**Kick-off memo: corded robotic pool floor cleaner**

Owners of small above-ground pools vacuum the floor by hand, because robots built for large pools cost more than their pool justifies. We want a corded robotic cleaner for flat floors that picks up sand and leaves and works back and forth without anyone turning it round.

**Use**
- Water 1.2 m deep, chlorinated, 5 °C up; it may stand in sun and air at 40 °C.
- One cycle lasts an hour, then it stops by itself.
- It holds at least 1 litre of debris. The owner empties it without tools.
- The owner sets its path and pace to the pool by hand.

**Limits**
- The carton gives 460 x 350 x 310 mm inside for the cleaner; cord and supply are packed beside it.
- At most 4 kg without cord and supply.
- Lifted out by its handle with water still inside, it pulls with 100 N.
- Electrical parts under water are IP68.
- The water outlets must not admit the 5.6 mm child's finger probe of IEC 61032.

**Given**
- The deck supply delivers 15 V DC, 2.7 A, 40 W at most.
- An 8 m floating two-core cord, 8.5 mm thick, comes with a sealed plug moulded on.

**Business**
- 30,000 a year.
- Factory cost of 40 euros at most, without the supply. Every added motor, gear or seal has to earn its place.
- We are a plastics moulder with our own assembly line. Our moulds draw side cores only square to each other, and our presses have no unscrewing cores.

Please come back with a layout, the loads behind it, and a plain list of what still has to be tested.

# The design

Positions count from the pool floor (z) and the middle of the cleaner (y along the travel, x across it).

**1. What the brief really loads**

Three things size the machine: 2.7 A from the deck, 100 N at the handle, and 40 euros. At 1.2 m the water presses with only 0.12 bar, so sealing is a matter of joints and shafts, not of wall strength.

**2. Moving without driven wheels**

Driven wheels need a gear motor and sealed wheel shafts besides the suction pump. The pump already throws water out, so I let that jet push the cleaner. Two opposed outlets give both directions, and every wheel runs free. This choice does most for the cost.

**3. Two motors in a V**

One motor with an impeller at each end of its shaft saves a motor, but it turns both impellers all the time. Each needs an estimated 0.057 N m, together 0.114 N m, against the 0.06 N m rating of a cheap 555 motor. A straight shaft also can't tilt both jets upward.

So each outlet gets its own 12 V 555 motor, with the impeller directly on its shaft and tilted up 20°. One runs at a time:
- Running: 2.3 A pulsed at 84 % takes 1.9 A of the supply. Two would take 3.9 A.
- Peak: 3.75 A held at 65 % takes 2.4 A.

The impeller has 45 mm of pitch. At 50 turns a second that is 2.25 m/s; with half lost to slip, 1.1 m/s through 2,000 mm² gives 2.2 l/s and about 2.4 N of thrust. The tilt turns 0.8 N of it into pressure on the floor.

**4. Staying level over the dirt**

Two 66 mm rollers stand beside the suction slot and hold its lips 18 mm above the floor. The slot is about 175 x 23 mm. With the brush in it some 3,400 mm² stays open, so 2.2 l/s would enter at 0.65 m/s, or about 0.56 m/s after the shell's leaks, well above the 0.15 m/s or so at which 1 mm grains of sand sink.

The roller axes are only 107 mm apart. If a low fold stops the rollers, 2.3 N acting 161 mm up tips the cleaner with 370 N mm. Its estimated 4.4 N of weight under water and the jet's 0.8 N resist with 5.2 x 53.5 = 280 N mm. It would go over, so four 144 mm side wheels hang 9 mm above the floor and catch it after about 7°. There the same 5.2 N acts at about 120 mm and resists with some 620 N mm. The wheels also meet walls and folds.

**5. A shell that is the suction chamber**

Chassis and lid are two ASA mouldings with 2.5 mm walls; ASA stands the sun. The pump hangs in the lid, so opening the lid bares the filter. The rims overlap without a gasket, with a seam of 0.2 mm, and about 0.5 mm at the rear. A gasket would cost a part and need a stronger latch. The price is leakage: about 500 mm² of gaps in all, by estimate, a seventh of the open slot.

The filter is a sewn nylon mesh bag. It passes under the pump and fills a lobe on each side of it, about 1.3 litres with its frame. A flap in the frame shuts when the flow stops, so debris stays in.

**6. Keeping water out of the motors**

A one-piece V housing needs cores 140° apart, which our moulds can't draw. I split it along the leg axes into two ABS shells. Each end cap has a groove that hoops both mouths, and cement fills the joints of shells and caps. ABS cements well and sits in the lid's shade.

At each shaft two lip seals, with grease between them, sit in a brass plate. The inner one earns its place once sand has worn the outer. The motor takes 27.6 W and gives 18.8 W, so about 9 W of heat must leave. The plate's outer face lies in the water to carry it off; how warm the motor gets in an hour's cycle has still to be measured.

**7. Outlets the owner can set**

A ring turns ±30° on each nozzle against an O-ring's friction, and carries a sprung flap. The jet opens the flap; the spring shuts the idle outlet, which would otherwise let water in past the filter. The half-open flap bends the jet, so turning the ring steers. A knurled M3 screw limits the opening from 50° down to about 25° and sets the pace.

The guard in the nozzle has ten vanes and two rings round a hub. With eight vanes the openings next to the hub would take a 5.5 mm circle, only 0.1 mm less than the child's finger probe. With ten, the largest opening takes 5.2 mm and lies outside the outer ring. The two extra vanes cost a little flow.

**8. Lifting it out full**

The 100 N runs from the handle through four 3.5 mm screws into the lid, then to the hinges and the latch. Lifted by its rear handle, the cleaner hangs nose down and water collects there. With the load 80 mm ahead of the middle, the hook takes 100 x 266/378 = 70 N. The catch is therefore a separate acetal piece, with a heel that bears on a rib of the chassis.

A pull on the cord goes through the flange of its nut into ribs in the lid's crown, once a gap of 0.1 mm has closed, which spares the pump's neck most of it.

**Making, at 30,000 a year**
- Injection moulding for nearly all plastic pieces:
  - ASA: shell, handle, ducts, flaps, bag frame, roller ends, saddle, name plate.
  - Acetal, for spring and low friction: axle pins, tabs, carriers, hinges, latch parts, saddle plugs, outlet rings.
  - PP: wheels.
  - Glass-filled PP: impeller and cord nut.
  - ABS: pump shells and end caps.
- The M24 x 1.5 threads on neck and nut are cut after moulding, since we have no unscrewing core.
- Roller tubes: sawn PVC tube. Roller shafts: sawn 316 bar, faced.
- Motor plate: hot-stamped brass, turned, drilled and coated.
- Inlet flap rod: headed wire. Springs: wound stainless wire.
- Bag: cut mesh, sewn to an elastic hem. Drain flaps: die-cut PP film.
- Control board: assembled and varnished.
- Bought: motors, lip seals, O-rings, plastic 608 bearings, brush, power inlet, board connectors, elastic, pins, screws, locknuts.

**Assembly**
1. Press the seals into the motor plates, add the motors, screw the plates to their caps and fit the impellers.
2. Cement the inlet into the upper shell. Screw the board into the lower shell and plug in three leads from above.
3. Cement shells and caps together and test at 0.3 bar. Fit cord plug and nut; the cord's far end gets its own plug only after it has passed nut, lid and saddle.
4. Fit latch, hinges and name plate to the lid, then lead the cord through the crown and screw in the pump.
5. Fit ducts, rings with their flaps, handle and saddle.
6. Fit catch, tabs, drain flaps, brush, rollers and wheels to the chassis; press in the bag frame.
7. Join chassis and lid by four screws from below.

For emptying, the latch opens by thumb, the lid clicks at 60°, and the frame lifts from four spring tabs. The pump is replaced whole.

**Check against the brief**

| Target | Verdict |
|---|---|
| 460 x 350 x 310 mm | met: about 413 x 317 x 277 mm |
| 4 kg | met by estimate: 3.3 kg; to be weighed |
| 1 litre of debris | met: about 1.3 litres |
| Emptied without tools | met |
| Path and pace set by hand | settings met: ±30°, flap limit 25° to 50°; their effect in the pool to be tested |
| Back and forth, one-hour stop | to be tested; the timer's program is still to be written |
| 15 V, 2.7 A, 40 W | to be tested: 1.9 A running and 2.4 A peak by calculation, but the timer's program has to hold them |
| IP68 at 1.2 m | to be tested; each pump is leak tested at 0.3 bar, the shell floods |
| 5.6 mm probe at the outlets | to be tested: the largest drawn opening takes 5.2 mm, 0.4 mm less than the probe, but the mouldings vary and give under it |
| 100 N at the handle | to be tested; the catch reaches about 32 MPa |
| 5 to 40 °C, chlorine, sun | to be tested, above all seals and acetal clips |
| 40 euros | not shown: pieces, bought parts and assembly must be costed before release; free wheels, standard motors and the gasketless seam serve it |

**Weak spots**
- The impeller's estimated torque is within 5 % of the motor's rating, and the drag of two lip seals comes on top. Both have to be measured; if they exceed 0.06 N m together, the impeller needs less pitch.
- With the lid open, the bars round the pump's intake leave gaps of about 7.5 mm, which a child's finger can enter. The cord must be unplugged first, and the manual must say so. That doesn't protect a child, so before release the bars must be close and stiff enough to keep out the 5.6 mm probe, even if less water gets through. This need is missed. More bars alone won't meet it: 28 instead of 20 would leave gaps of about 5 mm, but each bar is free at one end, where some 2 N bends it by 1 mm. A ring moulded across the free ends would lock the duct in its mould. How to hold the ends, and how much flow the closer gaps leave, has still to be worked out; the model doesn't have this change yet.
- The slot is 175 mm long in a 262 mm body, and the tufts cover about 146 mm. Pick-up beside them has to be tested. So has that of leaves, which must pass a gap of about 10 mm on either side of the brush; if they jam there, the slot must be wider.
- Behind each wheel the chassis side ends in a land little over 1 mm thick. Unless trial mouldings show that it fills and stands knocks, the hollow behind it must be made narrower to thicken it.

design.py (build123d, millimetres) builds the pieces and their assembly, and ends with product, the parts list, where each made piece names the folder of its shop programs. Its other words: bodies: what moves as one, the first standing still; joins: how the copies of a body hold; joints: a tree, each at 0 in the pose drawn; after: joints that move first; holds_by: the pair that keeps a setting, or hand, or load; stops: copies that meet at the end of a range; followers: pushed along until they touch; rolls: how it runs on the floor; springs: their two ends; cables: drawn only; order: each copy with the way it comes from, and how far; show: about six seconds of the product at work; comes_out: pulls right out; along: threaded on before the wire is fixed; limbs: a latch, tab or flap that bends as part of its piece; yearly: how many are made in a year; spec: the ratings, loads, sizes and flows of such a product; drives: what moves each axis. Part 1 of 3:

FILE: design.py
import math
from functools import cache
from itertools import accumulate

from build123d import *


wall = 2.5
draft = 1.0
barb_play = 0.25
sides = (1, -1)

# Thread-forming screws 2.9 and 3.5
small_pilot, small_clear = 2.3, 3.3
large_pilot, large_clear = 2.8, 4.0

# Lid: sections fan out about a line along x; the same table serves both ends
fan_z = 45
#           angle, radius at the middle, at the shoulder, height of the hump
lid_rows = [(0, 207, 203, 0), (10, 210, 206, 0), (20, 213.5, 211, 0), (30, 212.5, 209, 0), (40, 208, 198, 3), (50, 203, 185, 14),
            (60, 196, 172, 23), (70, 190, 161, 21), (80, 186, 155, 17), (90, 185, 154, 15.5)]
fan_angles = [6, 8.5, 10.5, 12, 13, 14, 15, 16, 17.5, 19, 20.5, 22, 23.5, 25, 26.5, 28.5, 30.5, 33, 36, 39, 42, 46, 50, 55, 60, 66, 72, 78, 84, 90]
fan_stations = [0, 9, 17, 24, 30, 35, 40, 44, 48, 51, 54, 57, 60, 63, 66, 69, 72, 75, 78, 82, 86, 90, 94, 98, 102, 106, 111]
body_half, side_draft = 131, 0.75
shoulder_r = 20
hump_half, hump_rear_drop = 65, 2.5
shield_half, shield_step, shield_from, shield_full = 68, 3, 13, 50
groove_x, groove_tip_x, groove_half, groove_depth, groove_from, groove_full = 90, 78, 17, 5.5, 24, 55
facet_y, facet_z, facet_slope = 134, 195, 40
port_y, port_half_x, port_half_y = 134.3, 44.4, 47.4
port_band, port_band_thick = 8, 1
seam_z, seam_gap, arch_top = 88, 0.2, 167.5
arch = [(174, seam_z), (160, 114), (137, 136), (111, 150), (60, 163)]
tongue_half, tongue_drop = 38, 7
crown_z, crown_port, sprue_y, sprue_d = 245.5, 30, 21.5, 6
crown_ring_r, crown_ring_z, crown_ring_gap, crown_ribs = 20.6, 231, 5, (-55, 0, 55)
vent_at, vent_d = (75, -10), 2.5
#            y, x, z of the edge
long_rib = [(0, 68, 186), (35, 69.5, 184.5), (70, 73, 180), (110, 77.5, 169.5), (146, 80, 155)]
pump_screw_at, pump_screw_z, pump_ear_z = (47, -57), 219, 197

# Chassis
floor_z, floor_half, nose_half, nose_bow, nose_power = 30, 150, 206, 3.6, 2.5
panel_depth, band_width, lip_height = 1.8, 8, 3.5
tuck_z, tuck_in = 56, 4.5
grip_half, grip_depth = 42, 5
slot_lip_z, skirt_x, skirt_z, skirt_end_y, skirt_blend = 18, 120.5, 25.5, 93, 6
sprue_pad = (6.4, 4.4)  # on one lip of the slot, where the chassis is gated
tunnel_z, tunnel_r, tunnel_half = 35, 39.5, 110.6
seat_half_x, seat_half_y, seat_z = 90, 36, 108
tab_x, pocket_half, pocket_y, pocket_z, pocket_floor = 58, 21, 43, 102, 76
window_half, window_z = 7, (91.5, 95)
tower_x, tower_half, tower_z = 116.5, 13, 97
tower_mouth_z = 40  # behind each wheel the side ends here, in a land over the tower's hollow
drain_y, drain_screw_x, drain_screw_y, drain_thick, drain_corner = 128, 35, 104, 0.5, 5
brush_screw_x = 101
keeper_half, keeper_y, keeper_screw_y, keeper_foot_z = 10, (-197.2, -188), -177, 47
keeper_heel_y, keeper_rib = -163, 1.8  # the keeper's heel bears on a rib through its boss
rest_x, rim_tab_x, rim_tab_height = 85, (27, 41), 4

# Wheels and rollers
wheel_r, wheel_width, wheel_x, axle_y, axle_z, axle_d = 72, 19, 137, 126, 81, 12
wheel_flutes = 18
#             radius, valley, ridge, swirl
wheel_rows = [(15, 11, 11, 0), (18, 11, 11, 0), (24, 11.3, 12.2, -1), (31, 11.8, 14.2, -2), (38, 12.4, 16.6, -2.5), (45, 13.2, 19, -2),
              (51, 14.2, 20.8, -0.5), (56, 15.3, 21.6, 1.5), (60, 16.4, 21.4, 4), (64, 17.6, 20.2, 7), (67, 18.5, 19, 9.5), (69, 18.7, 18.7, 11), (70.5, 18.7, 18.7, 12)]
hub_d, hub_floor = 27, 4
hub_reach, journal_d, pin_length, lance_half, lance_length = 8.4, 13.4, 36.5, 2, 8.4
roller_y, roller_r, roller_half, roller_rim, roller_spokes = 53.5, 33, 105, 16, 8
tube_d, tube_wall, roller_shaft_d, shaft_chamfer = 60, 2, 8, 0.6
bearing_d, bearing_width, bearing_sunk = 22, 7, 2  # bearing 608
carrier_x, carrier_thick, carrier_r, prong_half = 106.6, 3, 17.5, 5.5

# Pump: two legs in a V; sizes along a leg count from the V's apex
pump_z, pump_tilt, pump_r, pump_wall, pump_flat_z = 161, 20, 36.5, 3, 128
collar_r, collar_s, collar_end_s, cap_r, cap_end_s = 38.2, 43, 52, 35, 68
mouth_s, spigot_s, cement_play = 49.5, 40, 0.06  # each mouth is cemented into a groove of its cap
tongue_width, tongue_height = 1.1, 1.8  # along the seam of the two shells
clock_half, clock_length = 2.5, 3  # a web across that groove lies in a notch of the mouth and clocks the cap
cap_notches = {270: 11, 210: 5, 330: 5, 150: 5, 30: 5, 90: 5}  # angle: half width
motor_d, flux_ring_d, motor_length, motor_s, motor_pcd, motor_pilot = 36, 38.5, 57, 66, 25, 13  # 555 motor
motor_tags = [(-14.5, 4), (-11, 4)]  # plus and minus
shaft_d, hub_seat_d, shaft_flat, shaft_step_s, shaft_thread, shaft_end_s = 5, 4, 1.5, 93.5, 3, 100.7
plate_d, plate_thick, plate_boss_d, plate_boss, plate_throat = 61, 2.5, 17, 14.5, 5.6
plate_screw_r, plate_screw_angles = 27.3, (45, 135, 225, 315)
cap_seal_d, cap_seal_cord, cap_groove, cap_groove_depth = 42, 2, (20.9, 23.6), 1.55  # O-ring 42 x 2
seal_d, seal_width, seal_z = 12, 4, 5  # two lip seals 5 x 12 x 4, one behind the other
posts, post_d = [(35.7, 0), (-35.7, 0), (0, -41)], 6.5
board_half_x, board_half_y, board_corner, board_z, board_thick, board_screw_x = 24.5, 20, 10, 142, 1.6, 20
socket_pitch, socket_y, socket_pins, socket_height, mated_height = 9.5, 0.7, 2.5, 9.9, 15.5  # Molex Nano-Fit, 6.5 A
neck_d, neck_pitch, neck_thread, neck_bore, neck_z = 24, 1.5, 10, 16, 226  # M24 x 1.5
power_z, power_height, power_tail_d, power_tail = 201.5, 8, 12, 3  # the power inlet, on a shoulder in the neck
contact_x, contact_d, contact_length, plug_depth, plug_flat, plug_collar, plug_seal_d, plug_seal_z = 3.5, 2, 23, 16, 6.25, 5, 14, -2
contact_z = power_z - power_tail - 2.5
nut_r, nut_flange, nut_length = 20, 2.6, 13
impeller_r, impeller_hub, impeller_s, blade_s, blade_count, blade_sweep, blade_pitch = 24.5, 10, (82.5, 96), 90, 4, 72, 45
blade_thick, blade_edge, hub_chamfer_d = 2.4, 1, 4.2

# Outlets
cup_s, cup_wall, cup_mouth_s = 86, 2, 175
cup_back, cup_mouth = (40, -54, 33), (42.5, -65, 36)  # half width, bottom, top
oval_half, oval_long, oval_thick = 48.5, 66, 1.8
nozzle_r, nozzle_end_s, bar_count, bar_r = 28, 112, 20, (30.6, 33)
vane_count, guard_s, stud_d = 10, 106, 6.5  # finger guard and the stud that snaps into it
guard_rings = (12.8, 19.5)  # no opening passes the 5.6 finger of IEC 61032 probe 19
steer_range, pointer_half, pointer_root, pointer_r, peg_r, peg_d = 30, 1.2, 2.5, 40, 37.5, 2.5
key_half, key_s, skirt_s = 1.3, 102, 98  # two keys on the nozzle end the ring's turn
ring_r, ring_part_s, flap_seat_s = 30.4, 110, 125
flap_r, flap_pin_v, flap_pin_s, flap_pin_d, flap_range = 30.5, -36.5, 122, 3, 50
flap_lug, ring_lugs = (-9, 6), [(-12.3, -9.3), (13.3, 16.3)]
speed_screw_at, speed_screw_d, speed_screw_pitch, speed_screw_length = (0, -45), 3, 0.5, 12
speed_boss, speed_travel = (-3, 3.4), 3
flap_rows = [(4.5, 3.4, 3.4, 0), (6, 3.4, 3.4, 0), (9, 3.2, 3.8, -1), (13, 2.9, 4.3, -2), (17, 2.6, 4.6, -1), (21, 2.3, 4.6, 2), (24, 2.2, 3.9, 6),
             (26, 2.1, 2.6, 9), (27, 2.1, 2.1, 10), (28, 2.1, 2.1, 11)]
coil_wire, coil_r, coil_pitch, coil_turns, coil_x, coil_legs = 0.6, 2.7, 0.7, 7.25, 12.3, (15, 9)  # flap spring

# Handle, saddle, name plate
handle_y, handle_z, handle_tilt = 91, 262, 18
wing_half, wing_chord, wing_corner, wing_arch, wing_under, wing_over = 98, 61, 18, 350, 8, 6.5
leg_x, leg_half_x, leg_half_y = 52, 11, 28.5
handle_screws = [(-14, -52), (14, -48)]  # along the chord, depth of the seat
dimple_rows, dimple_columns, dimple_pitch = 7, 23, 8
saddle_half_x, saddle_half_y, saddle_thick, saddle_plug_y, saddle_pad_z, saddle_top_z, cord_d = 35, 39, 1.8, 30, 247.8, 255, 8.5
plug_barb_half = 1.3  # the barbs of a saddle plug are narrow enough to spring through the lid's hole
saddle_vent = 2.2  # four notches round the cord let the air out of the lid
plate_at, plate_length, plate_height, plate_leg_x = (91, -201.5, 104), 48, 14, 14

# Latch
button_y, button_z, button_tilt, button_half_x, button_half_y, button_crown = -200.5, 124, 17, 20, 22, 130
dimple_v, dimple_d, dimple_depth = -9, 23, 3
latch_pin_y, latch_pin_z, latch_range, hook_z, hook_half, hook_play = -189.5, 137, 6, 70, 8, 0.6
latch_screw_at, latch_spring_n, latch_spring_length, latch_spring_d, latch_wire = (30, -183), -7, 14, 10, 0.8
bracket_rib_x, bracket_back_y, bracket_z = 41, -161, (135, 138.5)

# Lid hinges; u runs rearward from the pin, w upward
hinge_x, hinge_half, hinge_fin, lid_range = 80, 11.5, 6, 60
foot_half, knuckle_half = 14, 7.9  # the foot's knuckles run clear of both cheeks of the arm
hinge_y, hinge_z, hinge_pin_d = 186, 107, 4  # one plain pin, where the lid's rear corners clear the arches
hinge_top_w, hinge_top_screws, hinge_foot_w, hinge_foot_screws = 26, (-28, -12), -44, (-38, -18)
cam_r, lobe_height, stop_r, stop_angle = 24, 1.9, 15, 165
rear_gap, swing_play, rear_corner = 1.8, 0.25, [(181, 0), (168, 11)]  # the lid's rear rim swings in over the chassis's
rear_lip_half, rear_lip_drop = 126, 1.7  # a lip on that rim closes the joint

# Filter
frame_half_x, frame_half_y, frame_corner, frame_floor_z, frame_top_z = 83.5, 29.5, 2.5, 86, 120
inlet_half_x, inlet_half_y, inlet_pin_y, inlet_pin_z, inlet_range = 72, 12, 17, 91.5, 60
rod_head_d, rod_head_thick, rod_chamfer = 5, 1.2, 0.4
tab_half, tab_top_z, tab_ledge = 13, 136, 3.1
bead_z, bead_height, hem_z, hem_width, hem_thick = 117.6, 1, 111, 4, 1  # the bag's elastic hem lies under the bead
bag_cloth = 0.3  # the bag is drawn filled, without its folds and seam allowances
neck_x, neck_y = frame_half_x + bag_cloth / 2, frame_half_y + bag_cloth / 2
#           half length or width, z, radius
bag_band = [(neck_x, hem_z - 5, 0), (neck_x, 116.4, 1.5), (114, 136, 12), (114, 174, 24), (48, 174, 24), (48, 122, 16)]
bag_end = [(neck_y, hem_z - 5, 0), (neck_y, 116.2, 1.5), (32.2, 118.7, 1.5), (32.2, 139, 3), (122, 139, 14), (92, 182, 0)]

half_turn = Rot(0, 0, 180)
turns = [Rot(0, 0, 0), half_turn]
front_leg = Location((0, 0, pump_z), (90 - pump_tilt, 0, 0))
legs = [front_leg, half_turn * front_leg]
front_facet = Location((0, -facet_y, facet_z), (facet_slope, 0, 0))
handle_place = Location((0, handle_y, handle_z), (-handle_tilt, 0, 0))
latch_place = Location((0, button_y, button_z), (90 - button_tilt, 0, 0))
plate_place = Pos(plate_at) * Rot(0, 0, 3.5) * Rot(85, 0, 0)


def sin(angle):
    return math.sin(math.radians(angle))


def cos(angle):
    return math.cos(math.radians(angle))


def tan(angle):
    return math.tan(math.radians(angle))


def polar(radius, angle):
    return radius * cos(angle), radius * sin(angle)


def post(d, z0, z1, at=(0, 0), slope=draft):
    """A round boss or core, d across at z0 and narrowing toward z1."""
    plane, height = Plane((*at, z0), x_dir=(1, 0, 0), z_dir=(0, 0, z1 - z0)), abs(z1 - z0)
    return Solid.make_cone(d / 2, d / 2 - height * tan(slope), height, plane) if slope else Solid.make_cylinder(d / 2, height, plane)


def pilot_hole(d, mouth, floor, at):
    """The hole for a thread-forming screw, d across at half its depth."""
    return post(d + abs(floor - mouth) * tan(0.6), mouth, floor, at, 0.6)


def rod(d, start, end):
    """A plain cylinder between two points."""
    way = Vector(end) - Vector(start)
    return Solid.make_cylinder(d / 2, way.length, Plane(start, z_dir=way))


def oblong(x0, x1, y0, y1, z, radius=0):
    """A level rectangle with round corners."""
    wire = Wire.make_polygon([(x0, y0, z), (x1, y0, z), (x1, y1, z), (x0, y1, z)])
    return wire.fillet_2d(radius, wire.vertices()) if radius > 0 else wire


def slab(xs, ys, z0, z1, slope=draft, radius=0):
    """A rib, pad or pocket, full size at z0 and narrowing toward z1."""
    (x0, x1), (y0, y1), less = sorted(xs), sorted(ys), abs(z1 - z0) * tan(slope)
    return Solid.make_loft([oblong(x0, x1, y0, y1, z0, radius), oblong(x0 + less, x1 - less, y0 + less, y1 - less, z1, radius and radius - less)], ruled=True)


def oval(half_x, half_y, x, y, z):
    """A level ellipse."""
    return Wire([Edge.make_ellipse(half_x, half_y, Plane((x, y, z)))])


def along_x(outline, x0, x1):
    """A side outline (y, z), drawn out from x0 to x1."""
    return Solid.extrude(Face(Wire.make_polygon([(x0, y, z) for y, z in outline])), (x1 - x0, 0, 0))


def rib_along_x(outline, x, half):
    """A side outline (y, z), drawn out to both sides of x and thinner toward its top."""
    ys, zs = zip(*outline)
    return (along_x(outline, x - half - 1, x + half + 1) & slab((x - half, x + half), (min(ys) - 2, max(ys) + 2), min(zs) - 0.1, max(zs) + 0.1, 0.6)).solid()


def turned(outline):
    """An outline (r, z), turned about z."""
    return Solid.revolve(Face(Wire.make_polygon([(r, 0, z) for r, z in outline])), 360, Axis.Z)


def both_ends(shape):
    return [shape, mirror_of(shape, Plane.XZ)]


def both_sides(shape):
    return [shape, mirror_of(shape, Plane.YZ)]


def four_corners(shape):
    return [copy for side in both_sides(shape) for copy in both_ends(side)]


def mirror_of(shape, plane):
    return shape.mirror(plane)


def ease(t):
    t = min(max(t, 0), 1)
    return t * t * (3 - 2 * t)


def lid_row(angle):
    """The lid's table, read smoothly between its rows."""
    rows = [lid_rows[0], *lid_rows, lid_rows[-2], lid_rows[-3]]
    k, t = divmod(angle / 10, 1)
    return [b + t * (c - a + t * (2 * a - 5 * b + 4 * c - d + t * (3 * (b - c) + d - a))) / 2 for a, b, c, d in zip(*rows[int(k):int(k) + 4])][1:]


def lid_radius(angle, x):
    """The lid's top from the fan's centre line: crown, hump, the shield round the outlet, and the groove beside it."""
    sink = hump_rear_drop * ease((angle - 98) / 14) * ease((135 - angle) / 18)
    angle, x = min(angle, 180 - angle), abs(x)
    middle, shoulder, hump = lid_row(angle)
    radius = middle + (shoulder - middle) * (x / fan_stations[-1]) ** 2 + max(hump - sink, 0) * max(1 - (x / hump_half) ** 2, 0) ** 2
    down = max(shield_full - angle, 0) / (shield_full - shield_from)
    inside = (1 - ((x / shield_half) ** 2.6 + down ** 2.6) ** (1 / 2.6)) * shield_half
    radius += shield_step * ease(inside / 6 + 0.3) * (0.35 + 0.65 * ease((angle - shield_from) / 12)) * ease((groove_full + 20 - angle) / 30)
    down = max(groove_full - angle, 0) / (groove_full - groove_from)
    across = (x - groove_x + (groove_x - groove_tip_x) * down ** 2) / (groove_half * (1 - 0.3 * min(down, 1) ** 2))
    return radius - groove_depth * (1 - 0.35 * min(down, 1)) * max(1 - across ** 2 - down ** 10, 0) ** 1.1


def lid_section(angle, inset):
    """One section of the fan, lying inset under the skin."""
    def spot(x, radius):
        return Vector(x, -radius * cos(angle), fan_z + radius * sin(angle))

    def side(radius):
        return body_half - inset + (arch_top - fan_z - radius * sin(angle)) * tan(side_draft)

    top = []
    for x in fan_stations:
        radius = lid_radius(angle, x)
        across = (lid_radius(angle, x + 2) - lid_radius(angle, x - 2)) / 4
        along = (lid_radius(angle + 1, x) - lid_radius(angle - 1, x)) / (radius * math.radians(2))
        top.append((x, radius - inset * math.hypot(1, across, along)))
    (x, radius), drop = top[-1], shoulder_r - inset
    width = side(radius - drop) - x
    top += [(x + width * sin(a), radius - drop * (1 - cos(a)) + across * width * sin(a) * cos(a) ** 2) for a in (15, 30, 45, 60, 75, 90)]
    run = list(accumulate([b - a for a, b in zip(fan_stations, fan_stations[1:])] + [shoulder_r * math.pi / 12] * 6))
    points = [spot(-x, r) for x, r in top[:0:-1]] + [spot(x, r) for x, r in top]
    feet = [spot(side(20 - inset), 20 - inset), spot(-side(20 - inset), 20 - inset)]
    skin = Edge.make_spline(points, [(points[0] - feet[1]).normalized(), (feet[0] - points[-1]).normalized()], parameters=[-s for s in run[::-1]] + [0] + run, scale=False)
    return Wire([skin, Edge.make_line(points[-1], feet[0]), Edge.make_line(*feet), Edge.make_line(feet[1], points[0])])


@cache
def dome(inset):
    """The lid's body, inset under its skin (over it, if negative)."""
    return Solid.make_loft([lid_section(a, inset) for a in fan_angles + [180 - a for a in fan_angles[-2::-1]]])


def seam_line(x, lift=0.0, narrow=0.0):
    """The joint of lid and chassis seen from the side: level at both ends, arched between them."""
    half = [Vector(x, y - narrow * (y / arch[0][0]) ** 2, z + lift) for y, z in arch]
    points = [Vector(x, -p.Y, p.Z) for p in half] + [Vector(x, 0, arch_top + lift)] + half[::-1]
    return [Edge.make_line((x, -300, seam_z + lift), points[0]), Edge.make_spline(points), Edge.make_line(points[-1], (x, 300, seam_z + lift))]


def beyond_seam(z, x0=-200, x1=200, lift=0.0, narrow=0.0):
    """All that lies between the joint and the level z."""
    close = Wire.make_polygon([(x0, 300, seam_z + lift), (x0, 300, z), (x0, -300, z), (x0, -300, seam_z + lift)], close=False)
    return Solid.extrude(Face(Wire(seam_line(x0, lift, narrow) + close.edges())), (x1 - x0, 0, 0))


def chassis_half(z):
    return body_half - (arch_top - z) * tan(side_draft)


@cache
def tub(inset, side_inset):
    """The chassis's body: bowed ends that tuck under, and sides that lean out."""
    height, depth = seam_z - floor_z, nose_half - floor_half
    fine = [(floor_half + depth * sin(a / 4) ** (2 / nose_power), seam_z - height * cos(a / 4) ** (2 / nose_power)) for a in range(40, 360)]
    fine = [(y + (z - seam_z) * tan(draft), z) for y, z in fine + [(nose_half, z) for z in range(seam_z, 180)]]
    run = [0, *accumulate(math.dist(a, b) for a, b in zip(fine, fine[1:]))]
    sections = []
    for k in range(20):
        i = min(range(len(run) - 1), key=lambda j: abs(run[j] - run[-1] * k / 19))
        (y, z), (dy, dz) = fine[i], [(b - a) / (run[i + 1] - run[i]) for a, b in zip(fine[i], fine[i + 1])]
        y, z = y - inset * dz, z + inset * dy if k else floor_z + inset
        x = chassis_half(z) - side_inset
        corner = y - nose_bow * (x / fan_stations[-1]) ** 2
        wire = Wire([Edge.make_three_point_arc((x, corner, z), (0, y, z), (-x, corner, z)), Edge.make_line((-x, corner, z), (-x, -corner, z)),
                     Edge.make_three_point_arc((-x, -corner, z), (0, -y, z), (x, -corner, z)), Edge.make_line((x, -corner, z), (x, corner, z))])
        sections.append(wire.fillet_2d(shoulder_r - inset, wire.vertices()))
    return Solid.make_loft(sections)


def fluted(rows, thick):
    """A round web with curved flutes; the back follows the face."""
    steps = wheel_flutes * 8
    rings = [Wire([Edge.make_spline([(*polar(r, swirl + 360 * k / steps), low + (high - low) * cos(180 * k / 8) ** 4) for k in range(steps)],
                                    periodic=True, parameters=list(range(steps + 1)))]) for r, low, high, swirl in rows]
    return Solid.extrude(Shell.make_loft(rings).faces()[0], (0, 0, -thick))


def facets(depth):
    """What the two flats round the outlets cut off, taken depth deeper."""
    return both_ends(front_facet * Solid.make_box(180, 220, 40, Plane((-90, -110, -depth))))


def outlet_ports():
    return both_ends(Solid.make_loft([oval(port_half_x, port_half_y, 0, -port_y, 140), oval(port_half_x + 1.5, port_half_y + 1.5, 0, -port_y, 250)], ruled=True))


def button_port():
    """The button's opening."""
    # Its walls are level, so that a slide can leave it
    low = 1.5 * sin(button_tilt)
    upright = Location((0, button_y, button_z - low), (90, 0, 0))
    return upright * Solid.make_loft([oval(button_half_x + gap, button_half_y * cos(button_tilt) + low + gap, 0, 0, n) for gap, n in ((0.3, -14), (0.6, 14))], ruled=True)


def plate_seat():
    """The name plate's recess and the slots for its legs, in the plate's frame."""
    with BuildPart() as seat:
        with BuildSketch(Plane.XY.offset(-1)):
            SlotOverall(plate_length + 2.8, plate_height + 2.8)
        extrude(amount=6, taper=-7)
        add([slab((s * (plate_leg_x - 1.8), s * (plate_leg_x + 1.3)), (-3.1, 3.1), 0, -5, 7) for s in sides])
    return seat.part.solid()


def handle_seats():
    """A counterbore and a screw hole for each slanted boss of the handle; both flare so that they draw upward."""
    seats = []
    for v, n in handle_screws:
        place = handle_place * Pos(leg_x, v, n)
        x, y, z = place.position
        lean = 15.5 * tan(handle_tilt) / 2
        bore = Solid.make_loft([oval(4.1, 4, x, y, z - 1.5), oval(4.4, 4.3 + lean, x, y + lean, z + 14)], ruled=True).cut(place * post(30, 0, -9))
        hole = Solid.make_loft([oval(large_clear / 2 + less, 2.5 + less, x, y - 0.5, z + rise) for less, rise in ((-0.05, -6), (0.05, 2))], ruled=True)
        seats += both_sides(bore.fuse(hole).solid())
    return seats


def pump_screw_holes():
    return both_sides(Pos(*pump_screw_at, pump_screw_z) * turned([(0, pump_ear_z - pump_screw_z - 1), (1.9, pump_ear_z - pump_screw_z - 1), (2.1, 0), (3.6, 0), (3.8, 12), (0, 12)]))


def crown_ring():
    """A ring round the cord nut, open at both ends for the air, with ribs on which the nut bears when the cord is pulled."""
    top, seat = crown_z + 1, neck_z + plug_collar + nut_flange + 0.1
    with BuildPart() as ring:
        add(turned([(crown_ring_r, crown_ring_z), (crown_ring_r + 1.6, crown_ring_z), (crown_ring_r + 1.8, top), (crown_ring_r - 0.2, top)]))
        add(slab((-crown_ring_gap / 2, crown_ring_gap / 2), (-30, 30), crown_ring_z - 1, top + 1), mode=Mode.SUBTRACT)
        add([turn * Rot(0, 0, a) * slab((crown_port / 2 + 0.8, crown_ring_r + 0.8), (-0.8, 0.8), seat, top, -0.6) for a in crown_ribs for turn in turns])
    return ring.part.solids()


def long_ribs():
    """Two bowed ribs that stiffen the lid from the hinges to the nose; the vents let the air out from behind them."""
    rows = [(-y, x, z) for y, x, z in long_rib[:0:-1]] + long_rib
    (end, _, low), plans = long_rib[-1], []
    for z in (low - 2, low + 70):
        grow = (z - low) * tan(0.55)
        flanks = [Edge.make_spline([(x + s * (0.4 + grow), y * (1 + grow / end), z) for y, x, _ in rows]) for s in sides]
        plans.append(Wire([*flanks, *[Edge.make_line(flanks[0] @ t, flanks[1] @ t) for t in (0, 1)]]))
    edge = Edge.make_spline([(50, y * 1.02, z) for y, _, z in rows])
    under = Face(Wire([edge, *Wire.make_polygon([edge @ 1, (50, 1.02 * end, 100), (50, -1.02 * end, 100), edge @ 0], close=False).edges()]))
    return both_sides(Solid.make_loft(plans, ruled=True).cut(Solid.extrude(under, (50, 0, 0))).solid())


def port_bands():
    """The band inside the lid round each outlet."""
    band = Solid.make_loft([oval(port_half_x + port_band + more, port_half_y + port_band + more, 0, -port_y, z) for z, more in ((140, 0), (250, 2))], ruled=True)
    return both_ends((band & facets(wall + port_band_thick)[0]).solid())


def make_lid():
    with BuildPart() as room:
        add(dome(wall))
        add(facets(wall), mode=Mode.SUBTRACT)
        bosses = both_sides(post(11, pump_screw_z - wall, 235, pump_screw_at, -draft)) + both_sides(post(7.6, pump_ear_z, pump_screw_z, pump_screw_at, -draft))
        for y, z in handle_screws:
            seat = handle_place * Pos(leg_x, y, z)
            bosses += both_sides(post(13.5, seat.position.Z - 8, 235, (leg_x, seat.position.Y + 1), -draft).cut(seat * post(30, -3, -20)))
        for u in hinge_top_screws:
            bosses += both_sides(post(7, hinge_z + hinge_top_w, 175, (hinge_x, hinge_y + u), -0.5))
        bosses += both_sides(slab((hinge_x - 0.6, hinge_x + 0.6), (hinge_y - 42, hinge_y + 15), hinge_z + hinge_top_w + 1, 190, -0.5))
        bosses += both_sides(post(6, bracket_z[1], 160, latch_screw_at, -0.5))
        bosses += both_sides(slab((bracket_rib_x - 0.6, bracket_rib_x + 0.6), (-200, bracket_back_y - 1), bracket_z[1], 180, -0.5))
        bosses.append(plate_place * slab((-plate_length / 2 - 3, plate_length / 2 + 3), (-3, 30), -3.2, 0, -70))
        add(bosses + crown_ring() + long_ribs() + port_bands(), mode=Mode.SUBTRACT)

    with BuildPart() as lip:
        add(swing_room(-0.2))
        add(slab((-rear_lip_half, rear_lip_half), (hinge_y, 220), seam_z + rear_gap + 1, seam_z + rear_gap - rear_lip_drop), mode=Mode.INTERSECT)

    with BuildPart() as lid:
        add(dome(0))
        add(facets(0), mode=Mode.SUBTRACT)
        add(room.part, mode=Mode.SUBTRACT)
        add(post(sprue_d + 1, crown_z - 1, crown_z, (0, sprue_y)))
        add(under_lid() - lip.part, mode=Mode.SUBTRACT)
        add([*outlet_ports(), button_port(), plate_place * plate_seat(), *pump_screw_holes(), *handle_seats()], mode=Mode.SUBTRACT)
        add(post(crown_port, crown_z - 5, crown_z + 5, slope=-draft), mode=Mode.SUBTRACT)
        add(both_ends(post(5.2, 238, 250, (0, saddle_plug_y), 0)) + both_sides(post(vent_d, 200, 225, vent_at, 0)), mode=Mode.SUBTRACT)
        pilots = [pilot_hole(large_pilot, hinge_z + hinge_top_w, hinge_z + hinge_top_w + depth, (hinge_x, hinge_y + u)) for u, depth in zip(hinge_top_screws, (32, 16.5))]
        pilots.append(pilot_hole(small_pilot, bracket_z[1], bracket_z[1] + 11, latch_screw_at))
        add([hole for pilot in pilots for hole in both_sides(pilot)], mode=Mode.SUBTRACT)
    return lid.part


def under_lid():
    """All that lies under the lid's rim, which dips in a tongue at the latch and stands higher behind the hinges."""
    with BuildPart() as under:
        add(beyond_seam(0, lift=seam_gap))
        with BuildSketch(Plane.XZ.offset(nose_half - 16)):
            with BuildLine():
                ThreePointArc((-tongue_half - 2, seam_z + 1.5), (0, seam_z - tongue_drop), (tongue_half + 2, seam_z + 1.5))
                Line((tongue_half + 2, seam_z + 1.5), (-tongue_half - 2, seam_z + 1.5))
            make_face()
        extrude(amount=130, mode=Mode.SUBTRACT)
        corner = [(y, seam_z + rear_gap + rise) for y, rise in rear_corner]
        add(along_x([(299, seam_z - 1), (299, seam_z + rear_gap), *corner, (160, seam_z - 1)], -199, 199))
    return under.part


def grip_hollow(grow):
    """The finger hollow under the lid's tongue."""
    return Solid.make_loft([oval(grip_half + grow - less, grip_depth + grow - less, 0, -nose_half + 0.2, z) for z, less in ((50, -0.7), (100, 0.2))], ruled=True)


def tunnel(grow):
    """The room of a roller, or with grow the hump over it."""
    r = tunnel_r + grow
    def outline(x):
        rise = [(x - (z - tunnel_z) * tan(draft) * math.copysign(1, x), roller_y + y, z) for y, z in
                ((-r - 0.4, slot_lip_z - 4), (-r, tunnel_z), (0, tunnel_z + r), (r, tunnel_z), (r + 0.4, slot_lip_z - 4))]
        return Wire([Edge.make_line(*rise[:2]), Edge.make_three_point_arc(*rise[1:4]), Edge.make_line(*rise[3:]), Edge.make_line(rise[4], rise[0])])
    return both_ends(Solid.make_loft([outline(s * (tunnel_half + grow)) for s in sides], ruled=True))


def tuck(inset):
    """What the bevel along the foot of each side cuts off."""
    x = chassis_half(tuck_z) - panel_depth - inset
    outline = [(x - tuck_in * 1.5, floor_z - (tuck_z - floor_z) / 2), (x + tuck_in * 1.5, tuck_z + (tuck_z - floor_z) * 1.5), (150, 100), (150, 10)]
    return both_sides(Solid.extrude(Face(Wire.make_polygon([(x, -220, z) for x, z in outline])), (0, 440, 0)))


def pocket_window(reach):
    """The slot in a pocket's outer wall that takes the barb of its tab, drawn out to y = reach."""
    return slab((tab_x - window_half, tab_x + window_half), (pocket_y - 1.5, reach), *window_z, 0)


def grip_ledge():
    """Shuts the finger hollow behind the lid's tongue."""
    y = wall + 0.1 - nose_half
    with BuildPart() as ledge:
        with BuildSketch(Plane.XY.offset(seam_z - wall)):
            with BuildLine():
                ThreePointArc((-grip_half - 1, y + 0.55), (0, y), (grip_half + 1, y + 0.55))
                Polyline((grip_half + 1, y + 0.55), (grip_half + 1, y + 6), (-grip_half - 1, y + 6), (-grip_half - 1, y + 0.55))
            make_face()
        extrude(amount=20)
    return ledge.part


def side_skirt():
    """Under the side wall, beside a roller; it blends into the lip of the slot."""
    y = roller_y - tunnel_r - 1
    with BuildPart() as skirt:
        with BuildSketch(Plane.YZ.offset(skirt_x)) as outline:
            Polygon((y, floor_z + 1), (y, slot_lip_z + 0.5), (y + 1, slot_lip_z + 0.5), (y + 1.1, skirt_z), (skirt_end_y - 0.2, skirt_z), (skirt_end_y, floor_z + 1), align=None)
            fillet(outline.vertices().sort_by_distance((y + 1.1, skirt_z, 0))[0], skirt_blend)
        extrude(amount=2, both=True)
        add(slab((skirt_x - 1.1, skirt_x + 1.1), (0, skirt_end_y + 2), floor_z + 2, slot_lip_z), mode=Mode.INTERSECT)
    return skirt.part.solid()


def gate_pad():
    """Leads the melt from the tip of a lip up into the hump."""
    (length, width), y = sprue_pad, roller_y - tunnel_r - 0.5
    return [slab((-length / 2, length / 2), (y - width, y), floor_z + 1, z, 0.6) for z in (slot_lip_z, floor_z + 9)]


def keeper_window():
    return slab((-keeper_half + 0.05, keeper_half - 0.05), (keeper_y[0] + 0.7, keeper_y[1] - 0.1), 35, 64, -3)


def make_chassis():
    with BuildPart() as room:
        add(tub(wall, wall + panel_depth))
        add(tuck(wall) + tunnel(wall) + [grip_hollow(wall)], mode=Mode.SUBTRACT)
        add(slab((-seat_half_x - 1, seat_half_x + 1), (-seat_half_y - 0.6, seat_half_y + 0.6), floor_z, seat_z, 0.5, 5), mode=Mode.SUBTRACT)
        add(four_corners(slab((tab_x - pocket_half, tab_x + pocket_half), (seat_half_y - 1.5, pocket_y + wall + 0.5), 70, pocket_z)), mode=Mode.SUBTRACT)
        add(four_corners(slab((tab_x - window_half, tab_x + window_half), (pocket_y, pocket_y + wall + 1.9), 70, window_z[0] - 0.5)), mode=Mode.SUBTRACT)
        add(both_sides(slab(rim_tab_x, (-nose_half - 2, 5.4 - nose_half), 50, seam_z + rim_tab_height + 1, 0.5)), mode=Mode.SUBTRACT)
        add(four_corners(slab((tower_x - 0.8, 129.5), (axle_y - tower_half, axle_y + tower_half), floor_z + 1, tower_z)), mode=Mode.SUBTRACT)
        ribs = [slab((121, 132), (y - 1.3, y + 1.3), z0, z1, 0.5) for y, z0, z1 in ((axle_y + tower_half - 2.48, tower_z - 2, 132), (158, floor_z, 110))]
        bosses = [post(6.4, floor_z + 1, floor_z + 11, (drain_screw_x, drain_screw_y))]
        add([copy for shape in ribs + bosses for copy in four_corners(shape)], mode=Mode.SUBTRACT)
        foot_z, front = hinge_z + hinge_foot_w, hinge_y + hinge_foot_screws[0]
        bosses = [post(13, floor_z + 1, foot_z, (hinge_x, hinge_y + u)) for u in hinge_foot_screws] + [post(6.4, floor_z + 1, floor_z + 11, (brush_screw_x, 0))]
        # Ribs that tie the hinges' feet to floor and wall
        bosses += [rib_along_x([(front - 22, floor_z), (nose_half, floor_z), (nose_half, foot_z + 10), (front - 2, foot_z + 2), (front - 22, floor_z + 6)], hinge_x + s * (foot_half + 2), 1.2) for s in sides]
        bosses += [slab((hinge_x - foot_half - 2, hinge_x + foot_half + 2), (hinge_y + u - 1, hinge_y + u + 1), floor_z + 1, foot_z, 0.6) for u in hinge_foot_screws]
        bosses.append(slab((hinge_x - 1, hinge_x + 1), (front, nose_half), floor_z + 1, foot_z, 0.6))
        add([copy for boss in bosses for copy in both_sides(boss)] + [post(6.6, floor_z + 1, keeper_foot_z, (0, keeper_screw_y))], mode=Mode.SUBTRACT)
        add(slab((-keeper_rib / 2, keeper_rib / 2), (keeper_y[1] + 1, keeper_heel_y + 1), floor_z + 1, keeper_foot_z, 0.6), mode=Mode.SUBTRACT)

    with BuildPart() as panel:
        add(beyond_seam(0, 120, 140, -band_width, band_width), mode=Mode.ADD)
        add(slab((chassis_half(0) - panel_depth, 150), (-arch[0][0] + band_width, arch[0][0] - band_width), 1, 170, side_draft), mode=Mode.INTERSECT)

    with BuildPart() as chassis:
        add(tub(0, 0))
        add(tuck(0) + both_sides(panel.part) + [grip_hollow(0) - grip_ledge()], mode=Mode.SUBTRACT)
        add(room.part, mode=Mode.SUBTRACT)
        add(over_chassis(), mode=Mode.SUBTRACT)
        add(swing_room(swing_play), mode=Mode.SUBTRACT)
        add(both_ends(slab((-123, 123), (roller_y - tunnel_r - wall - 0.1, roller_y - tunnel_r + 0.4), floor_z + 1, slot_lip_z)))
        add(four_corners(side_skirt()) + four_corners(slab((skirt_x, skirt_x + 2.3), (roller_y - carrier_r, roller_y + carrier_r), floor_z + 1, skirt_z)))
        add(both_sides(slab((rest_x - 10, rest_x + 10), (-nose_half + 2.8, -nose_half + 4), seam_z - 1, seam_z + seam_gap, 0)))
        add(tunnel(0), mode=Mode.SUBTRACT)
        guide = slab((carrier_x, tunnel_half + 1), (roller_y + carrier_r + 0.2, roller_y + carrier_r + 2.8), tunnel_z + tunnel_r - 3.5, floor_z - 2, 0.5)
        add(four_corners(guide) + four_corners(mirror_of(guide, Plane.XZ.offset(-roller_y))))
        add(filter_well(), mode=Mode.SUBTRACT)
        add(gate_pad())
        add(four_corners(slab((tab_x - pocket_half + 2.8, tab_x + pocket_half - 2.8), (seat_half_y + 0.4, pocket_y), pocket_z + 1, pocket_floor, 0.5)), mode=Mode.SUBTRACT)
        add(four_corners(slab((tower_x + wall, 125.4), (axle_y - tower_half + 3.4, axle_y + tower_half - 3.8), tower_z + 1, tuck_z, 0.5)), mode=Mode.SUBTRACT)
        for x, z in ((124.4, tuck_z - wall), (body_half, tower_mouth_z)):
            add(four_corners(slab((tower_x + 1.4, x), (axle_y - tower_half + 2.6, axle_y + tower_half - 2.6), floor_z - 1, z, 3)), mode=Mode.SUBTRACT)
        add(four_corners(pocket_window(pocket_y + 6)) + [keeper_window()], mode=Mode.SUBTRACT)
        add(four_corners(slab((carrier_x - 0.3, carrier_x + carrier_thick + 0.2), (roller_y - prong_half - 0.2, roller_y + prong_half + 0.2), 72, 80, 0)), mode=Mode.SUBTRACT)
        add(four_corners(rod(axle_d + 0.1, (tower_x - 2, axle_y, axle_z), (135, axle_y, axle_z))), mode=Mode.SUBTRACT)
        with BuildSketch(Plane.XY.offset(floor_z - 1)):
            with Locations([(0, s * drain_y) for s in sides]):
                with GridLocations(13, 0, 7, 1):
                    SlotOverall(22, 9, rotation=90)
        extrude(amount=wall + 2, mode=Mode.SUBTRACT)
        pilots = four_corners(pilot_hole(small_pilot, floor_z - 1, floor_z + 9.5, (drain_screw_x, drain_screw_y))) + both_sides(pilot_hole(small_pilot, floor_z - 1, floor_z + 9.5, (brush_screw_x, 0)))
        add(pilots + [pilot_hole(small_pilot, keeper_foot_z + 1, keeper_foot_z - 9, (0, keeper_screw_y))], mode=Mode.SUBTRACT)
        well = turned([(0, -36), (4.2, -36), (3.7, -wall), (large_clear / 2, -wall), (large_clear / 2, 1), (0, 1)])
        add([Pos(s * hinge_x, hinge_y + u, foot_z) * well for s in sides for u in hinge_foot_screws], mode=Mode.SUBTRACT)
    return chassis.part


def swing_room(play):
    """What the lid's rear rim sweeps as it opens: it bevels the inner edge of the chassis's rim, and the lid's lip fills the bevel."""
    corner_x, drop = 2 * body_half - chassis_half(seam_z) - shoulder_r, hinge_z - seam_z - rear_gap
    def reach(x):
        turn = max(abs(x) - corner_x, 0)
        y = nose_half - nose_bow * (x / fan_stations[-1]) ** 2 - shoulder_r + math.sqrt(shoulder_r ** 2 - turn ** 2)
        return math.hypot(y - hinge_y, drop) + play
    stations = [0, 30, 60, 85, 100, 108, 113, 117, 121, 124, 127, 129, 130.5]
    rim = [Vector(x, hinge_y, hinge_z + reach(x)) for x in [-x for x in stations[:0:-1]] + stations]
    close = Wire.make_polygon([rim[-1], (stations[-1], hinge_y, hinge_z), (-stations[-1], hinge_y, hinge_z), rim[0]], close=False)
    return Solid.revolve(Face(Wire([Edge.make_spline(rim), *close.edges()])), 360, Axis((0, hinge_y, hinge_z), (1, 0, 0)))


def over_chassis():
    """All that lies over the chassis's rim, which has a lip along each arch, two tabs at the nose and a baffle behind each rear corner of the lid."""
    with BuildPart() as lip:
        add(beyond_seam(0, -body_half + wall + 0.4, body_half - wall - 0.4, lip_height))
        add(slab((-140, 140), (-152, 152), 100, 180), mode=Mode.INTERSECT)
    with BuildPart() as over:
        add(beyond_seam(220))
        add(lip.part, mode=Mode.SUBTRACT)
        add(slab((-115, 115), (-115, 115), seam_z - 1, 180), mode=Mode.SUBTRACT)
        add(both_sides(slab((rim_tab_x[0] + 0.5, rim_tab_x[1] - 0.5), (3.5 - nose_half, 10 - nose_half), seam_z - 1, seam_z + rim_tab_height)), mode=Mode.SUBTRACT)
        add(both_sides(slab((120, body_half - 1.9), (150, rear_corner[0][0]), seam_z - 1, seam_z + rear_gap + rear_corner[1][1] + 3)), mode=Mode.SUBTRACT)
        add(slab((-124, 124), (-arch[0][0] + 40, arch[0][0] - 40), 140, 185, -3))
    return over.part


def filter_well():
    """The room inside the filter's seat: it narrows between the humps to the suction slot."""
    with BuildPart() as well:
        add(slab((-seat_half_x + 2, seat_half_x - 2), (-seat_half_y + wall, seat_half_y - wall), seat_z + 1, floor_z - 1, 0.5, wall))
        add(tunnel(wall), mode=Mode.SUBTRACT)
    return well.part


def make_wheel():
    with BuildPart() as wheel:
        rim_r = wheel_r - wheel_width * tan(draft)
        with BuildSketch(Plane.XZ) as section:
            Polygon((wheel_r - wall, 0), (wheel_r, 0), (rim_r, wheel_width), (rim_r - wall, wheel_width), align=None)
            fillet(section.vertices().group_by(Axis.Y)[-1].sort_by(Axis.X)[-1], 1)
            Polygon((journal_d / 2 + 0.15, -hub_reach), (9.1, -hub_reach), (9.3, hub_floor - wall), (hub_d / 2 + 2, hub_floor - wall), (hub_d / 2 + wall, 11.2), (hub_d / 2 + 0.6, 11.2), (hub_d / 2, 10.5),
                    (hub_d / 2 - 0.4, hub_floor), (10.6, hub_floor), (10.5, hub_floor + 3), (9.1, hub_floor + 3), (9, hub_floor), (journal_d / 2 + 0.6, hub_floor), (journal_d / 2 + 0.26, hub_floor - 0.5), align=None)
        revolve(axis=Axis.Z)
        add(fluted(wheel_rows, 3))
    return wheel.part


def make_axle_pin():
    """z = 0 under the head. It is a whole tube in both walls of the chassis; two lances spring out behind the inner one."""
    grip, tip, step, r = wheel_x + hub_floor + 0.3 - tower_x + 0.3, pin_length, hub_floor + hub_reach + 0.6, axle_d / 2 - 0.05
    with BuildPart() as pin:
        with BuildSketch(Plane.XZ):
            with BuildLine():
                Polyline((8.5, 1.2), (8.5, 0), (journal_d / 2, 0), (journal_d / 2, -step), (r, -step), (r, 2.5 - tip), (r - 0.9, -tip), (3.9, -tip), (3.5, 0.6), (0, 0.6), (0, 3.6))
                TangentArc((0, 3.6), (8.5, 1.2), tangent=(1, 0))
            make_face()
        revolve(axis=Axis.Z)
        barb = turned([(r - 0.5, -grip), (r + 0.65, -grip), (r + 0.65, -grip - 0.8), (r - 0.5, -grip - lance_length)])
        add((barb & slab((-lance_half, lance_half), (-9, 9), 0, -tip, 0)).solids())
        with BuildSketch(Plane.XZ):
            with Locations((0, 0.9 - grip)):
                Rectangle(2 * lance_half + 2, lance_length + 0.9, align=(Align.CENTER, Align.MAX))
            with Locations((0, -grip)):
                Rectangle(2 * lance_half, lance_length, align=(Align.CENTER, Align.MAX), mode=Mode.SUBTRACT)
        extrude(amount=9, both=True, mode=Mode.SUBTRACT)
    return pin.part


def make_roller_end():
    """z = 0 at the outer face."""
    spigot_r, lean = tube_d / 2 - tube_wall - 0.05, roller_rim * tan(draft)
    with BuildPart() as end:
        with BuildSketch(Plane.XZ):
            Polygon((roller_r - lean, 0), (roller_r, -roller_rim), (spigot_r, -roller_rim), (spigot_r - 0.1, -roller_rim - 10), (spigot_r - 0.7, -roller_rim - 11), (spigot_r - 2, -roller_rim - 11),
                    (spigot_r - 2.2, -roller_rim), (spigot_r - 2.1, -roller_rim + wall), (roller_r - wall - lean, -roller_rim + wall), (roller_r - wall, 0), align=None)
            Polygon((bearing_d / 2 + 0.5, 0), (bearing_d / 2 + wall, 0), (bearing_d / 2 + wall + lean, -roller_rim), (bearing_d / 2 + 0.2, -roller_rim), (bearing_d / 2, -bearing_sunk - bearing_width - 2),
                    (bearing_d / 2 - 1.4, -bearing_sunk - bearing_width - 2), (bearing_d / 2 - 1.3, -bearing_sunk - bearing_width), (bearing_d / 2 - 0.045, -bearing_sunk - bearing_width),
                    (bearing_d / 2 + 0.04, -0.8), align=None)
        revolve(axis=Axis.Z)
        with BuildSketch(Plane.XY.offset(-roller_rim)):
            with PolarLocations(0, roller_spokes):
                SlotArc(Edge.make_three_point_arc(polar(12.6, 0), polar(22, 6), polar(31.2, 22)), 2.2)
        extrude(amount=roller_rim - 0.6, taper=draft)
    return end.part


def make_roller_tube():
    with BuildPart() as tube:
        with BuildSketch():
            Circle(tube_d / 2)
            Circle(tube_d / 2 - tube_wall, mode=Mode.SUBTRACT)
        extrude(amount=roller_half - roller_rim, both=True)
    return tube.part


def make_roller_shaft():
    with BuildPart() as shaft:
        Cylinder(roller_shaft_d / 2, 2 * (carrier_x + carrier_thick))
        chamfer(shaft.edges().filter_by(GeomType.CIRCLE), shaft_chamfer)
    return shaft.part


def make_roller_carrier():
    """The roller's axis is z, y is up; z = 0 is the face toward the roller."""
    rise = tunnel_z - roller_r
    hook = rise + math.sqrt((tunnel_r + wall) ** 2 - (prong_half + 0.2) ** 2) + barb_play
    with BuildPart() as carrier:
        with BuildSketch():
            with Locations((0, rise)):
                Circle(tunnel_r)
            Rectangle(2 * carrier_r, 60, align=(Align.CENTER, Align.MIN), mode=Mode.INTERSECT)
            Circle(carrier_r)
            with Locations((0, 22)):
                Rectangle(2 * prong_half + 3.4, 30, align=(Align.CENTER, Align.MIN), mode=Mode.SUBTRACT)
            for s in sides:
                Polygon(*[(s * x, y) for x, y in ((2.2, 21), (prong_half, 21), (prong_half, hook), (prong_half + 0.9, hook), (prong_half + 0.9, hook + 0.6), (prong_half - 1, hook + 6), (3.2, hook + 6))][::s], align=None)
            Polygon((-1, 21), (1, 21), (1.9, hook - 3), (1.9, hook), (-1.9, hook), (-1.9, hook - 3), align=None)  # fills the slot between the prongs
        extrude(amount=carrier_thick)
        add(post(12, 0, roller_half - bearing_sunk + 0.2 - carrier_x))
        add(turned([(0, 4), (roller_shaft_d / 2 - 0.04, 4), (roller_shaft_d / 2 - 0.04, -2.9), (roller_shaft_d / 2 + 0.6, -3.6), (0, -3.6)]), mode=Mode.SUBTRACT)
    return carrier.part

def make_retaining_tab():
    """x across, y up from the pocket's floor, z toward the filter; z = 0 is the back. A tongue snaps into the pocket's window, and two pads limit the pull."""
    height, ledge, base_half = tab_top_z - pocket_floor, seat_z + wall - pocket_floor, pocket_half - 3.1
    thick, bridge = 2.5, window_z[1] - pocket_floor - barb_play
    with BuildPart() as tab:
        with BuildSketch():
            Polygon((-base_half, 0), (base_half, 0), (base_half, 26), (tab_half + 1.5, 26), (tab_half + 1.5, 8), (tab_half, 8), (tab_half, height), (-tab_half, height),
                    (-tab_half, 8), (-tab_half - 1.5, 8), (-tab_half - 1.5, 26), (-base_half, 26), align=None)
            with Locations((0, 2.4)):
                Rectangle(5.6, bridge - 1, align=(Align.CENTER, Align.MIN), mode=Mode.SUBTRACT)
        extrude(amount=thick)
        for s in sides:
            add(slab((s * (base_half - 0.2), s * (tab_half + 1.7)), (0.2, 25.8), 0, -3.5))
            add(slab((s * 8, s * 9.6), (21.5, 25.5), 0, -2.1))
            add(along_x([(ledge, thick), (ledge + 0.3, thick + tab_ledge), (ledge + 1.5, thick + tab_ledge), (height - 6, thick)], s * tab_half, s * (tab_half - 2)))
        add(slab((-tab_half + 2, tab_half - 2), (0.2, 2.4), 0, -3.5))
        add(along_x([(2, 0), (2, -1.8), (bridge - 6, -1.8), (bridge - 0.8, -4.5), (bridge, -4.5), (bridge + 0.1, 0)], -1.6, 1.6))
        add(along_x([(height, thick), (height, thick + 1.2), (height - 2, thick + 1.2), (height - 2.5, thick)], -tab_half, tab_half))
    return tab.part


def make_bag_frame():
    with BuildPart() as frame:
        with BuildSketch(Plane.XY.offset(seat_z)):
            RectangleRounded(2 * seat_half_x, 2 * seat_half_y - 1, 5)
        extrude(amount=wall)
        outer = ((-frame_half_x, frame_half_x), (-frame_half_y, frame_half_y))
        add([slab(*outer, seat_z + wall, bead_z, 0, frame_corner), slab(*outer, seat_z, frame_floor_z, 0.5, frame_corner)])
        with BuildSketch(Plane.XY.offset(seat_z)):
            RectangleRounded(2 * (seat_half_x - 2.3), 2 * (seat_half_y - wall - 0.3), 3)
            RectangleRounded(2 * (seat_half_x - 3.8), 2 * (seat_half_y - wall - 1.8), 1.5, mode=Mode.SUBTRACT)
        extrude(amount=-3)
        bead = [(bead_z - 0.1, -0.5), (bead_z, bead_height), (bead_z + 0.6, bead_height), (frame_top_z, -0.2)]
        add(Solid.make_loft([oblong(-frame_half_x - out, frame_half_x + out, -frame_half_y - out, frame_half_y + out, z, frame_corner + out) for z, out in bead], ruled=True))
        add(slab((-frame_half_x + 2.2, frame_half_x - 2.2), (-frame_half_y + 2.2, frame_half_y - 2.2), frame_top_z + 1, frame_floor_z + 2, 0.5, 1), mode=Mode.SUBTRACT)
        with BuildSketch(Plane.XY.offset(frame_floor_z)):
            RectangleRounded(2 * inlet_half_x, 2 * inlet_half_y, 4)
        extrude(amount=3, mode=Mode.SUBTRACT)
        add(both_sides(rod(flap_pin_d - 0.03, (frame_half_x - 4, inlet_pin_y, inlet_pin_z), (frame_half_x + 1, inlet_pin_y, inlet_pin_z))), mode=Mode.SUBTRACT)
    return frame.part


def heel(y, z):
    """A point of the inlet flap's heel, which lies at (y, z) when the flap is open."""
    return y * cos(inlet_range) - z * sin(inlet_range), y * sin(inlet_range) + z * cos(inlet_range)


def make_inlet_flap():
    """The hinge is x; the heel meets the frame's floor when it is open."""
    half, drop, reach = frame_half_x - 3, inlet_pin_z - frame_floor_z - 2, inlet_pin_y + inlet_half_y + 3
    with BuildPart() as flap:
        with BuildSketch(Plane.YZ):
            with BuildLine():
                Polyline(heel(0, -drop), heel(7, -drop), heel(7, 2 - drop), heel(0, 2 - drop), (0, 2 - drop), (-reach, 2 - drop), (-reach, -drop), (0, -drop))
                RadiusArc((0, -drop), heel(0, -drop), -drop)
            make_face()
        extrude(amount=half, both=True)
        with BuildSketch(Plane.YZ.offset(half)) as knuckle:
            Circle(drop - 0.2)
            Polygon((0, 0), (0.2 - drop, 0), (-drop, 1 - drop), (0, 1 - drop), align=None)
        add(both_sides(extrude(knuckle.sketch, amount=-10, mode=Mode.PRIVATE)))
        add([slab((x - 0.7, x + 0.7), (-reach + 1, -2.2), 1.9 - drop, 4.5 - drop) for x in (-60, -30, 0, 30, 60)])
        add(rod(flap_pin_d + 0.3, (-half - 1, 0, 0), (half + 1, 0, 0)), mode=Mode.SUBTRACT)
    return flap.part


def make_inlet_rod():
    """Knurled under its head, where it is pressed into the frame."""
    with BuildPart() as wire:
        Cylinder(flap_pin_d / 2, 2 * frame_half_x)
        chamfer(wire.edges().sort_by(Axis.Z)[0], rod_chamfer)
        with BuildSketch(Plane.XY.offset(frame_half_x)):
            Circle(rod_head_d / 2)
        extrude(amount=rod_head_thick)
    return wire.part


def bag_outline(rows, grow):
    """The bag seen along one of its panels, grow out from the middle of the cloth."""
    corners = [*rows, *[(-a, z, radius) for a, z, radius in rows[::-1]]]
    with BuildSketch() as outline:
        Polygon(*[(a, z) for a, z, _ in corners], align=None)
        for a, z, radius in corners:
            if radius:
                fillet(outline.vertices().sort_by_distance((a, z, 0))[0], radius)
        if grow:
            offset(amount=grow, kind=Kind.INTERSECTION)
    return outline.sketch.face()


def in_band(grow):
    """All that the bag's band wraps: it runs over both halves of the bag and down under the pump."""
    return Solid.extrude(Plane.XZ.offset(-130) * bag_outline(bag_band, grow), (0, -260, 0))


def between_ends(grow):
    """All that lies between the bag's two end panels."""
    return Solid.extrude(Plane.YZ.offset(-130) * bag_outline(bag_end, grow), (260, 0, 0))


def make_filter_bag():
    """The band of the bag."""
    with BuildPart() as bag:
        add(in_band(bag_cloth / 2))
        add(in_band(-bag_cloth / 2), mode=Mode.SUBTRACT)
        add(between_ends(-bag_cloth / 2), mode=Mode.INTERSECT)
        split(bisect_by=Plane.XY.offset(hem_z))
    return bag.part


def make_bag_panel():
    """The front end of the bag."""
    with BuildPart() as panel:
        add(between_ends(bag_cloth / 2))
        add(between_ends(-bag_cloth / 2), mode=Mode.SUBTRACT)
        add(in_band(bag_cloth / 2), mode=Mode.INTERSECT)
        split(bisect_by=Plane.XY.offset(hem_z))
        split(bisect_by=Plane.XZ)
    return panel.part


def make_bag_elastic():
    length, width = 2 * (frame_half_x + bag_cloth), 2 * (frame_half_y + bag_cloth)
    with BuildPart() as elastic:
        with BuildSketch():
            RectangleRounded(length + 2 * hem_thick, width + 2 * hem_thick, hem_thick)
            Rectangle(length, width, mode=Mode.SUBTRACT)
        extrude(amount=hem_width)
    return elastic.part


def make_drain_flap():
    with BuildPart() as flap:
        with BuildSketch():
            with Locations((0, 18)):
                RectangleRounded(100, 50, drain_corner)
            with Locations([(s * drain_screw_x, 0) for s in sides]):
                Circle(small_clear / 2, mode=Mode.SUBTRACT)
        extrude(amount=drain_thick)
    return flap.part


def make_brush():
    """A strip brush with a narrow back and an eye at each end; z = 0 is its back."""
    # Its tufts are 1.5 longer than drawn and bend on the floor
    with BuildPart() as brush:
        with BuildSketch():
            Rectangle(2 * brush_screw_x, 3.5)
            with Locations([(s * brush_screw_x, 0) for s in sides]):
                SlotOverall(10, 7)
                Circle(small_clear / 2, mode=Mode.SUBTRACT)
        extrude(amount=-4)
        with BuildSketch(Plane.XY.offset(-4)):
            with GridLocations(6, 0, 25, 1):
                Circle(1.25)
        extrude(amount=4 - floor_z)
    return brush.part


def keeper_outline():
    front, back = keeper_y
    return [(front, 49.8), (-193, 44), (back, 39.4), (back, keeper_foot_z), (keeper_heel_y, keeper_foot_z), (keeper_heel_y, keeper_foot_z + 3.5), (back - 3, keeper_foot_z + 3.5),
            (front + 3.2, 55), (front + 3.2, hook_z), (front + 7, hook_z), (front + 7, hook_z + 1.5), (front + 2.5, hook_z + 7), (front, hook_z + 7)]


def make_latch_keeper():
    with BuildPart() as keeper:
        with BuildSketch(Plane.YZ):
            Polygon(*keeper_outline(), align=None)
        extrude(amount=keeper_half, both=True, taper=0.6)
        with BuildSketch(Plane.YZ.offset(keeper_half)) as pocket:
            Polygon((-195.3, 50.6), (-191.6, 45.4), (-189.9, 43.9), (-189.9, 48.5), (-192.2, 48.6), (-195, 52.6), align=None)
        add(both_sides(extrude(pocket.sketch, amount=1.2 - keeper_half, taper=0.6, mode=Mode.PRIVATE)), mode=Mode.SUBTRACT)
        add(post(small_clear, keeper_foot_z - 1, keeper_foot_z + 5, (0, keeper_screw_y), 0), mode=Mode.SUBTRACT)
    return keeper.part


def in_latch(y, z):
    """A point of the middle plane, in the latch's frame."""
    point = (latch_place.inverse() * Pos(0, y, z)).position
    return point.Y, point.Z


def latch_arm():
    """The arm's side outline, from the button down to the hook."""
    tip = keeper_y[0] + 4
    return [(-16, -3.4), (-button_half_y + 2.2, -3.4), (-button_half_y + 2.2, -5.2), (-button_half_y - 1, -5.6), in_latch(tip + 3.8, 80), in_latch(tip + 3.8, hook_z - hook_play), in_latch(tip, hook_z - hook_play), in_latch(tip, hook_z - 1.8),
            in_latch(tip + 4, hook_z - 7), in_latch(tip + 7, hook_z - 7), in_latch(tip + 7, 80.5), (-button_half_y, -8.6), (-16, -6.3)]


def make_latch():
    """z is square to the button, y runs up its face."""
    pin_v, pin_n = in_latch(latch_pin_y, latch_pin_z)
    dimple_r = (dimple_d ** 2 / 4 + dimple_depth ** 2) / (2 * dimple_depth)
    with BuildPart() as latch:
        with BuildSketch(Plane.XY.offset(-3.5)):
            Ellipse(button_half_x, button_half_y)
        extrude(amount=4)
        with Locations((0, 0, -button_crown)):
            Sphere(button_crown, rotation=(90, 0, 0), mode=Mode.INTERSECT)
        add(Pos(0, dimple_v) * turned([(0, -3), (12, -3), (latch_spring_d / 2 + 1, latch_spring_n + 0.7), (latch_spring_d / 2 + 0.9, latch_spring_n), (3.9, latch_spring_n), (3.6, latch_spring_n - 5), (2, latch_spring_n - 5), (1.8, latch_spring_n + 0.8), (0, latch_spring_n + 0.8)]))
        add(along_x(latch_arm(), -hook_half, hook_half))
        with BuildSketch(Plane.XY.offset(-3.5)):
            Ellipse(button_half_x, button_half_y)
            with Locations((0, -button_half_y)):
                Rectangle(2 * hook_half, 8, mode=Mode.INTERSECT)
        extrude(amount=-2.5)
        add(both_sides(slab((1.1, hook_half - 2), (1.4 - button_half_y, -16.4), -9, -3.6)), mode=Mode.SUBTRACT)
        with Locations((0, dimple_v, dimple_r - dimple_depth - 0.4)):
            Sphere(dimple_r, rotation=(90, 0, 0), mode=Mode.SUBTRACT)
        for s in sides:
            with BuildSketch(Plane.YZ.offset(s * 8)):
                with Locations((pin_v, pin_n)):
                    Circle(3.4)
                Polygon((pin_v - 3.4, pin_n), (pin_v + 3.4, pin_n), (pin_v + 3.5, -3.2), (pin_v - 5, -3.2), align=None)
            extrude(amount=s * 2.5)
        add(rod(flap_pin_d + 0.25, (-12, pin_v, pin_n), (12, pin_v, pin_n)), mode=Mode.SUBTRACT)
    return latch.part
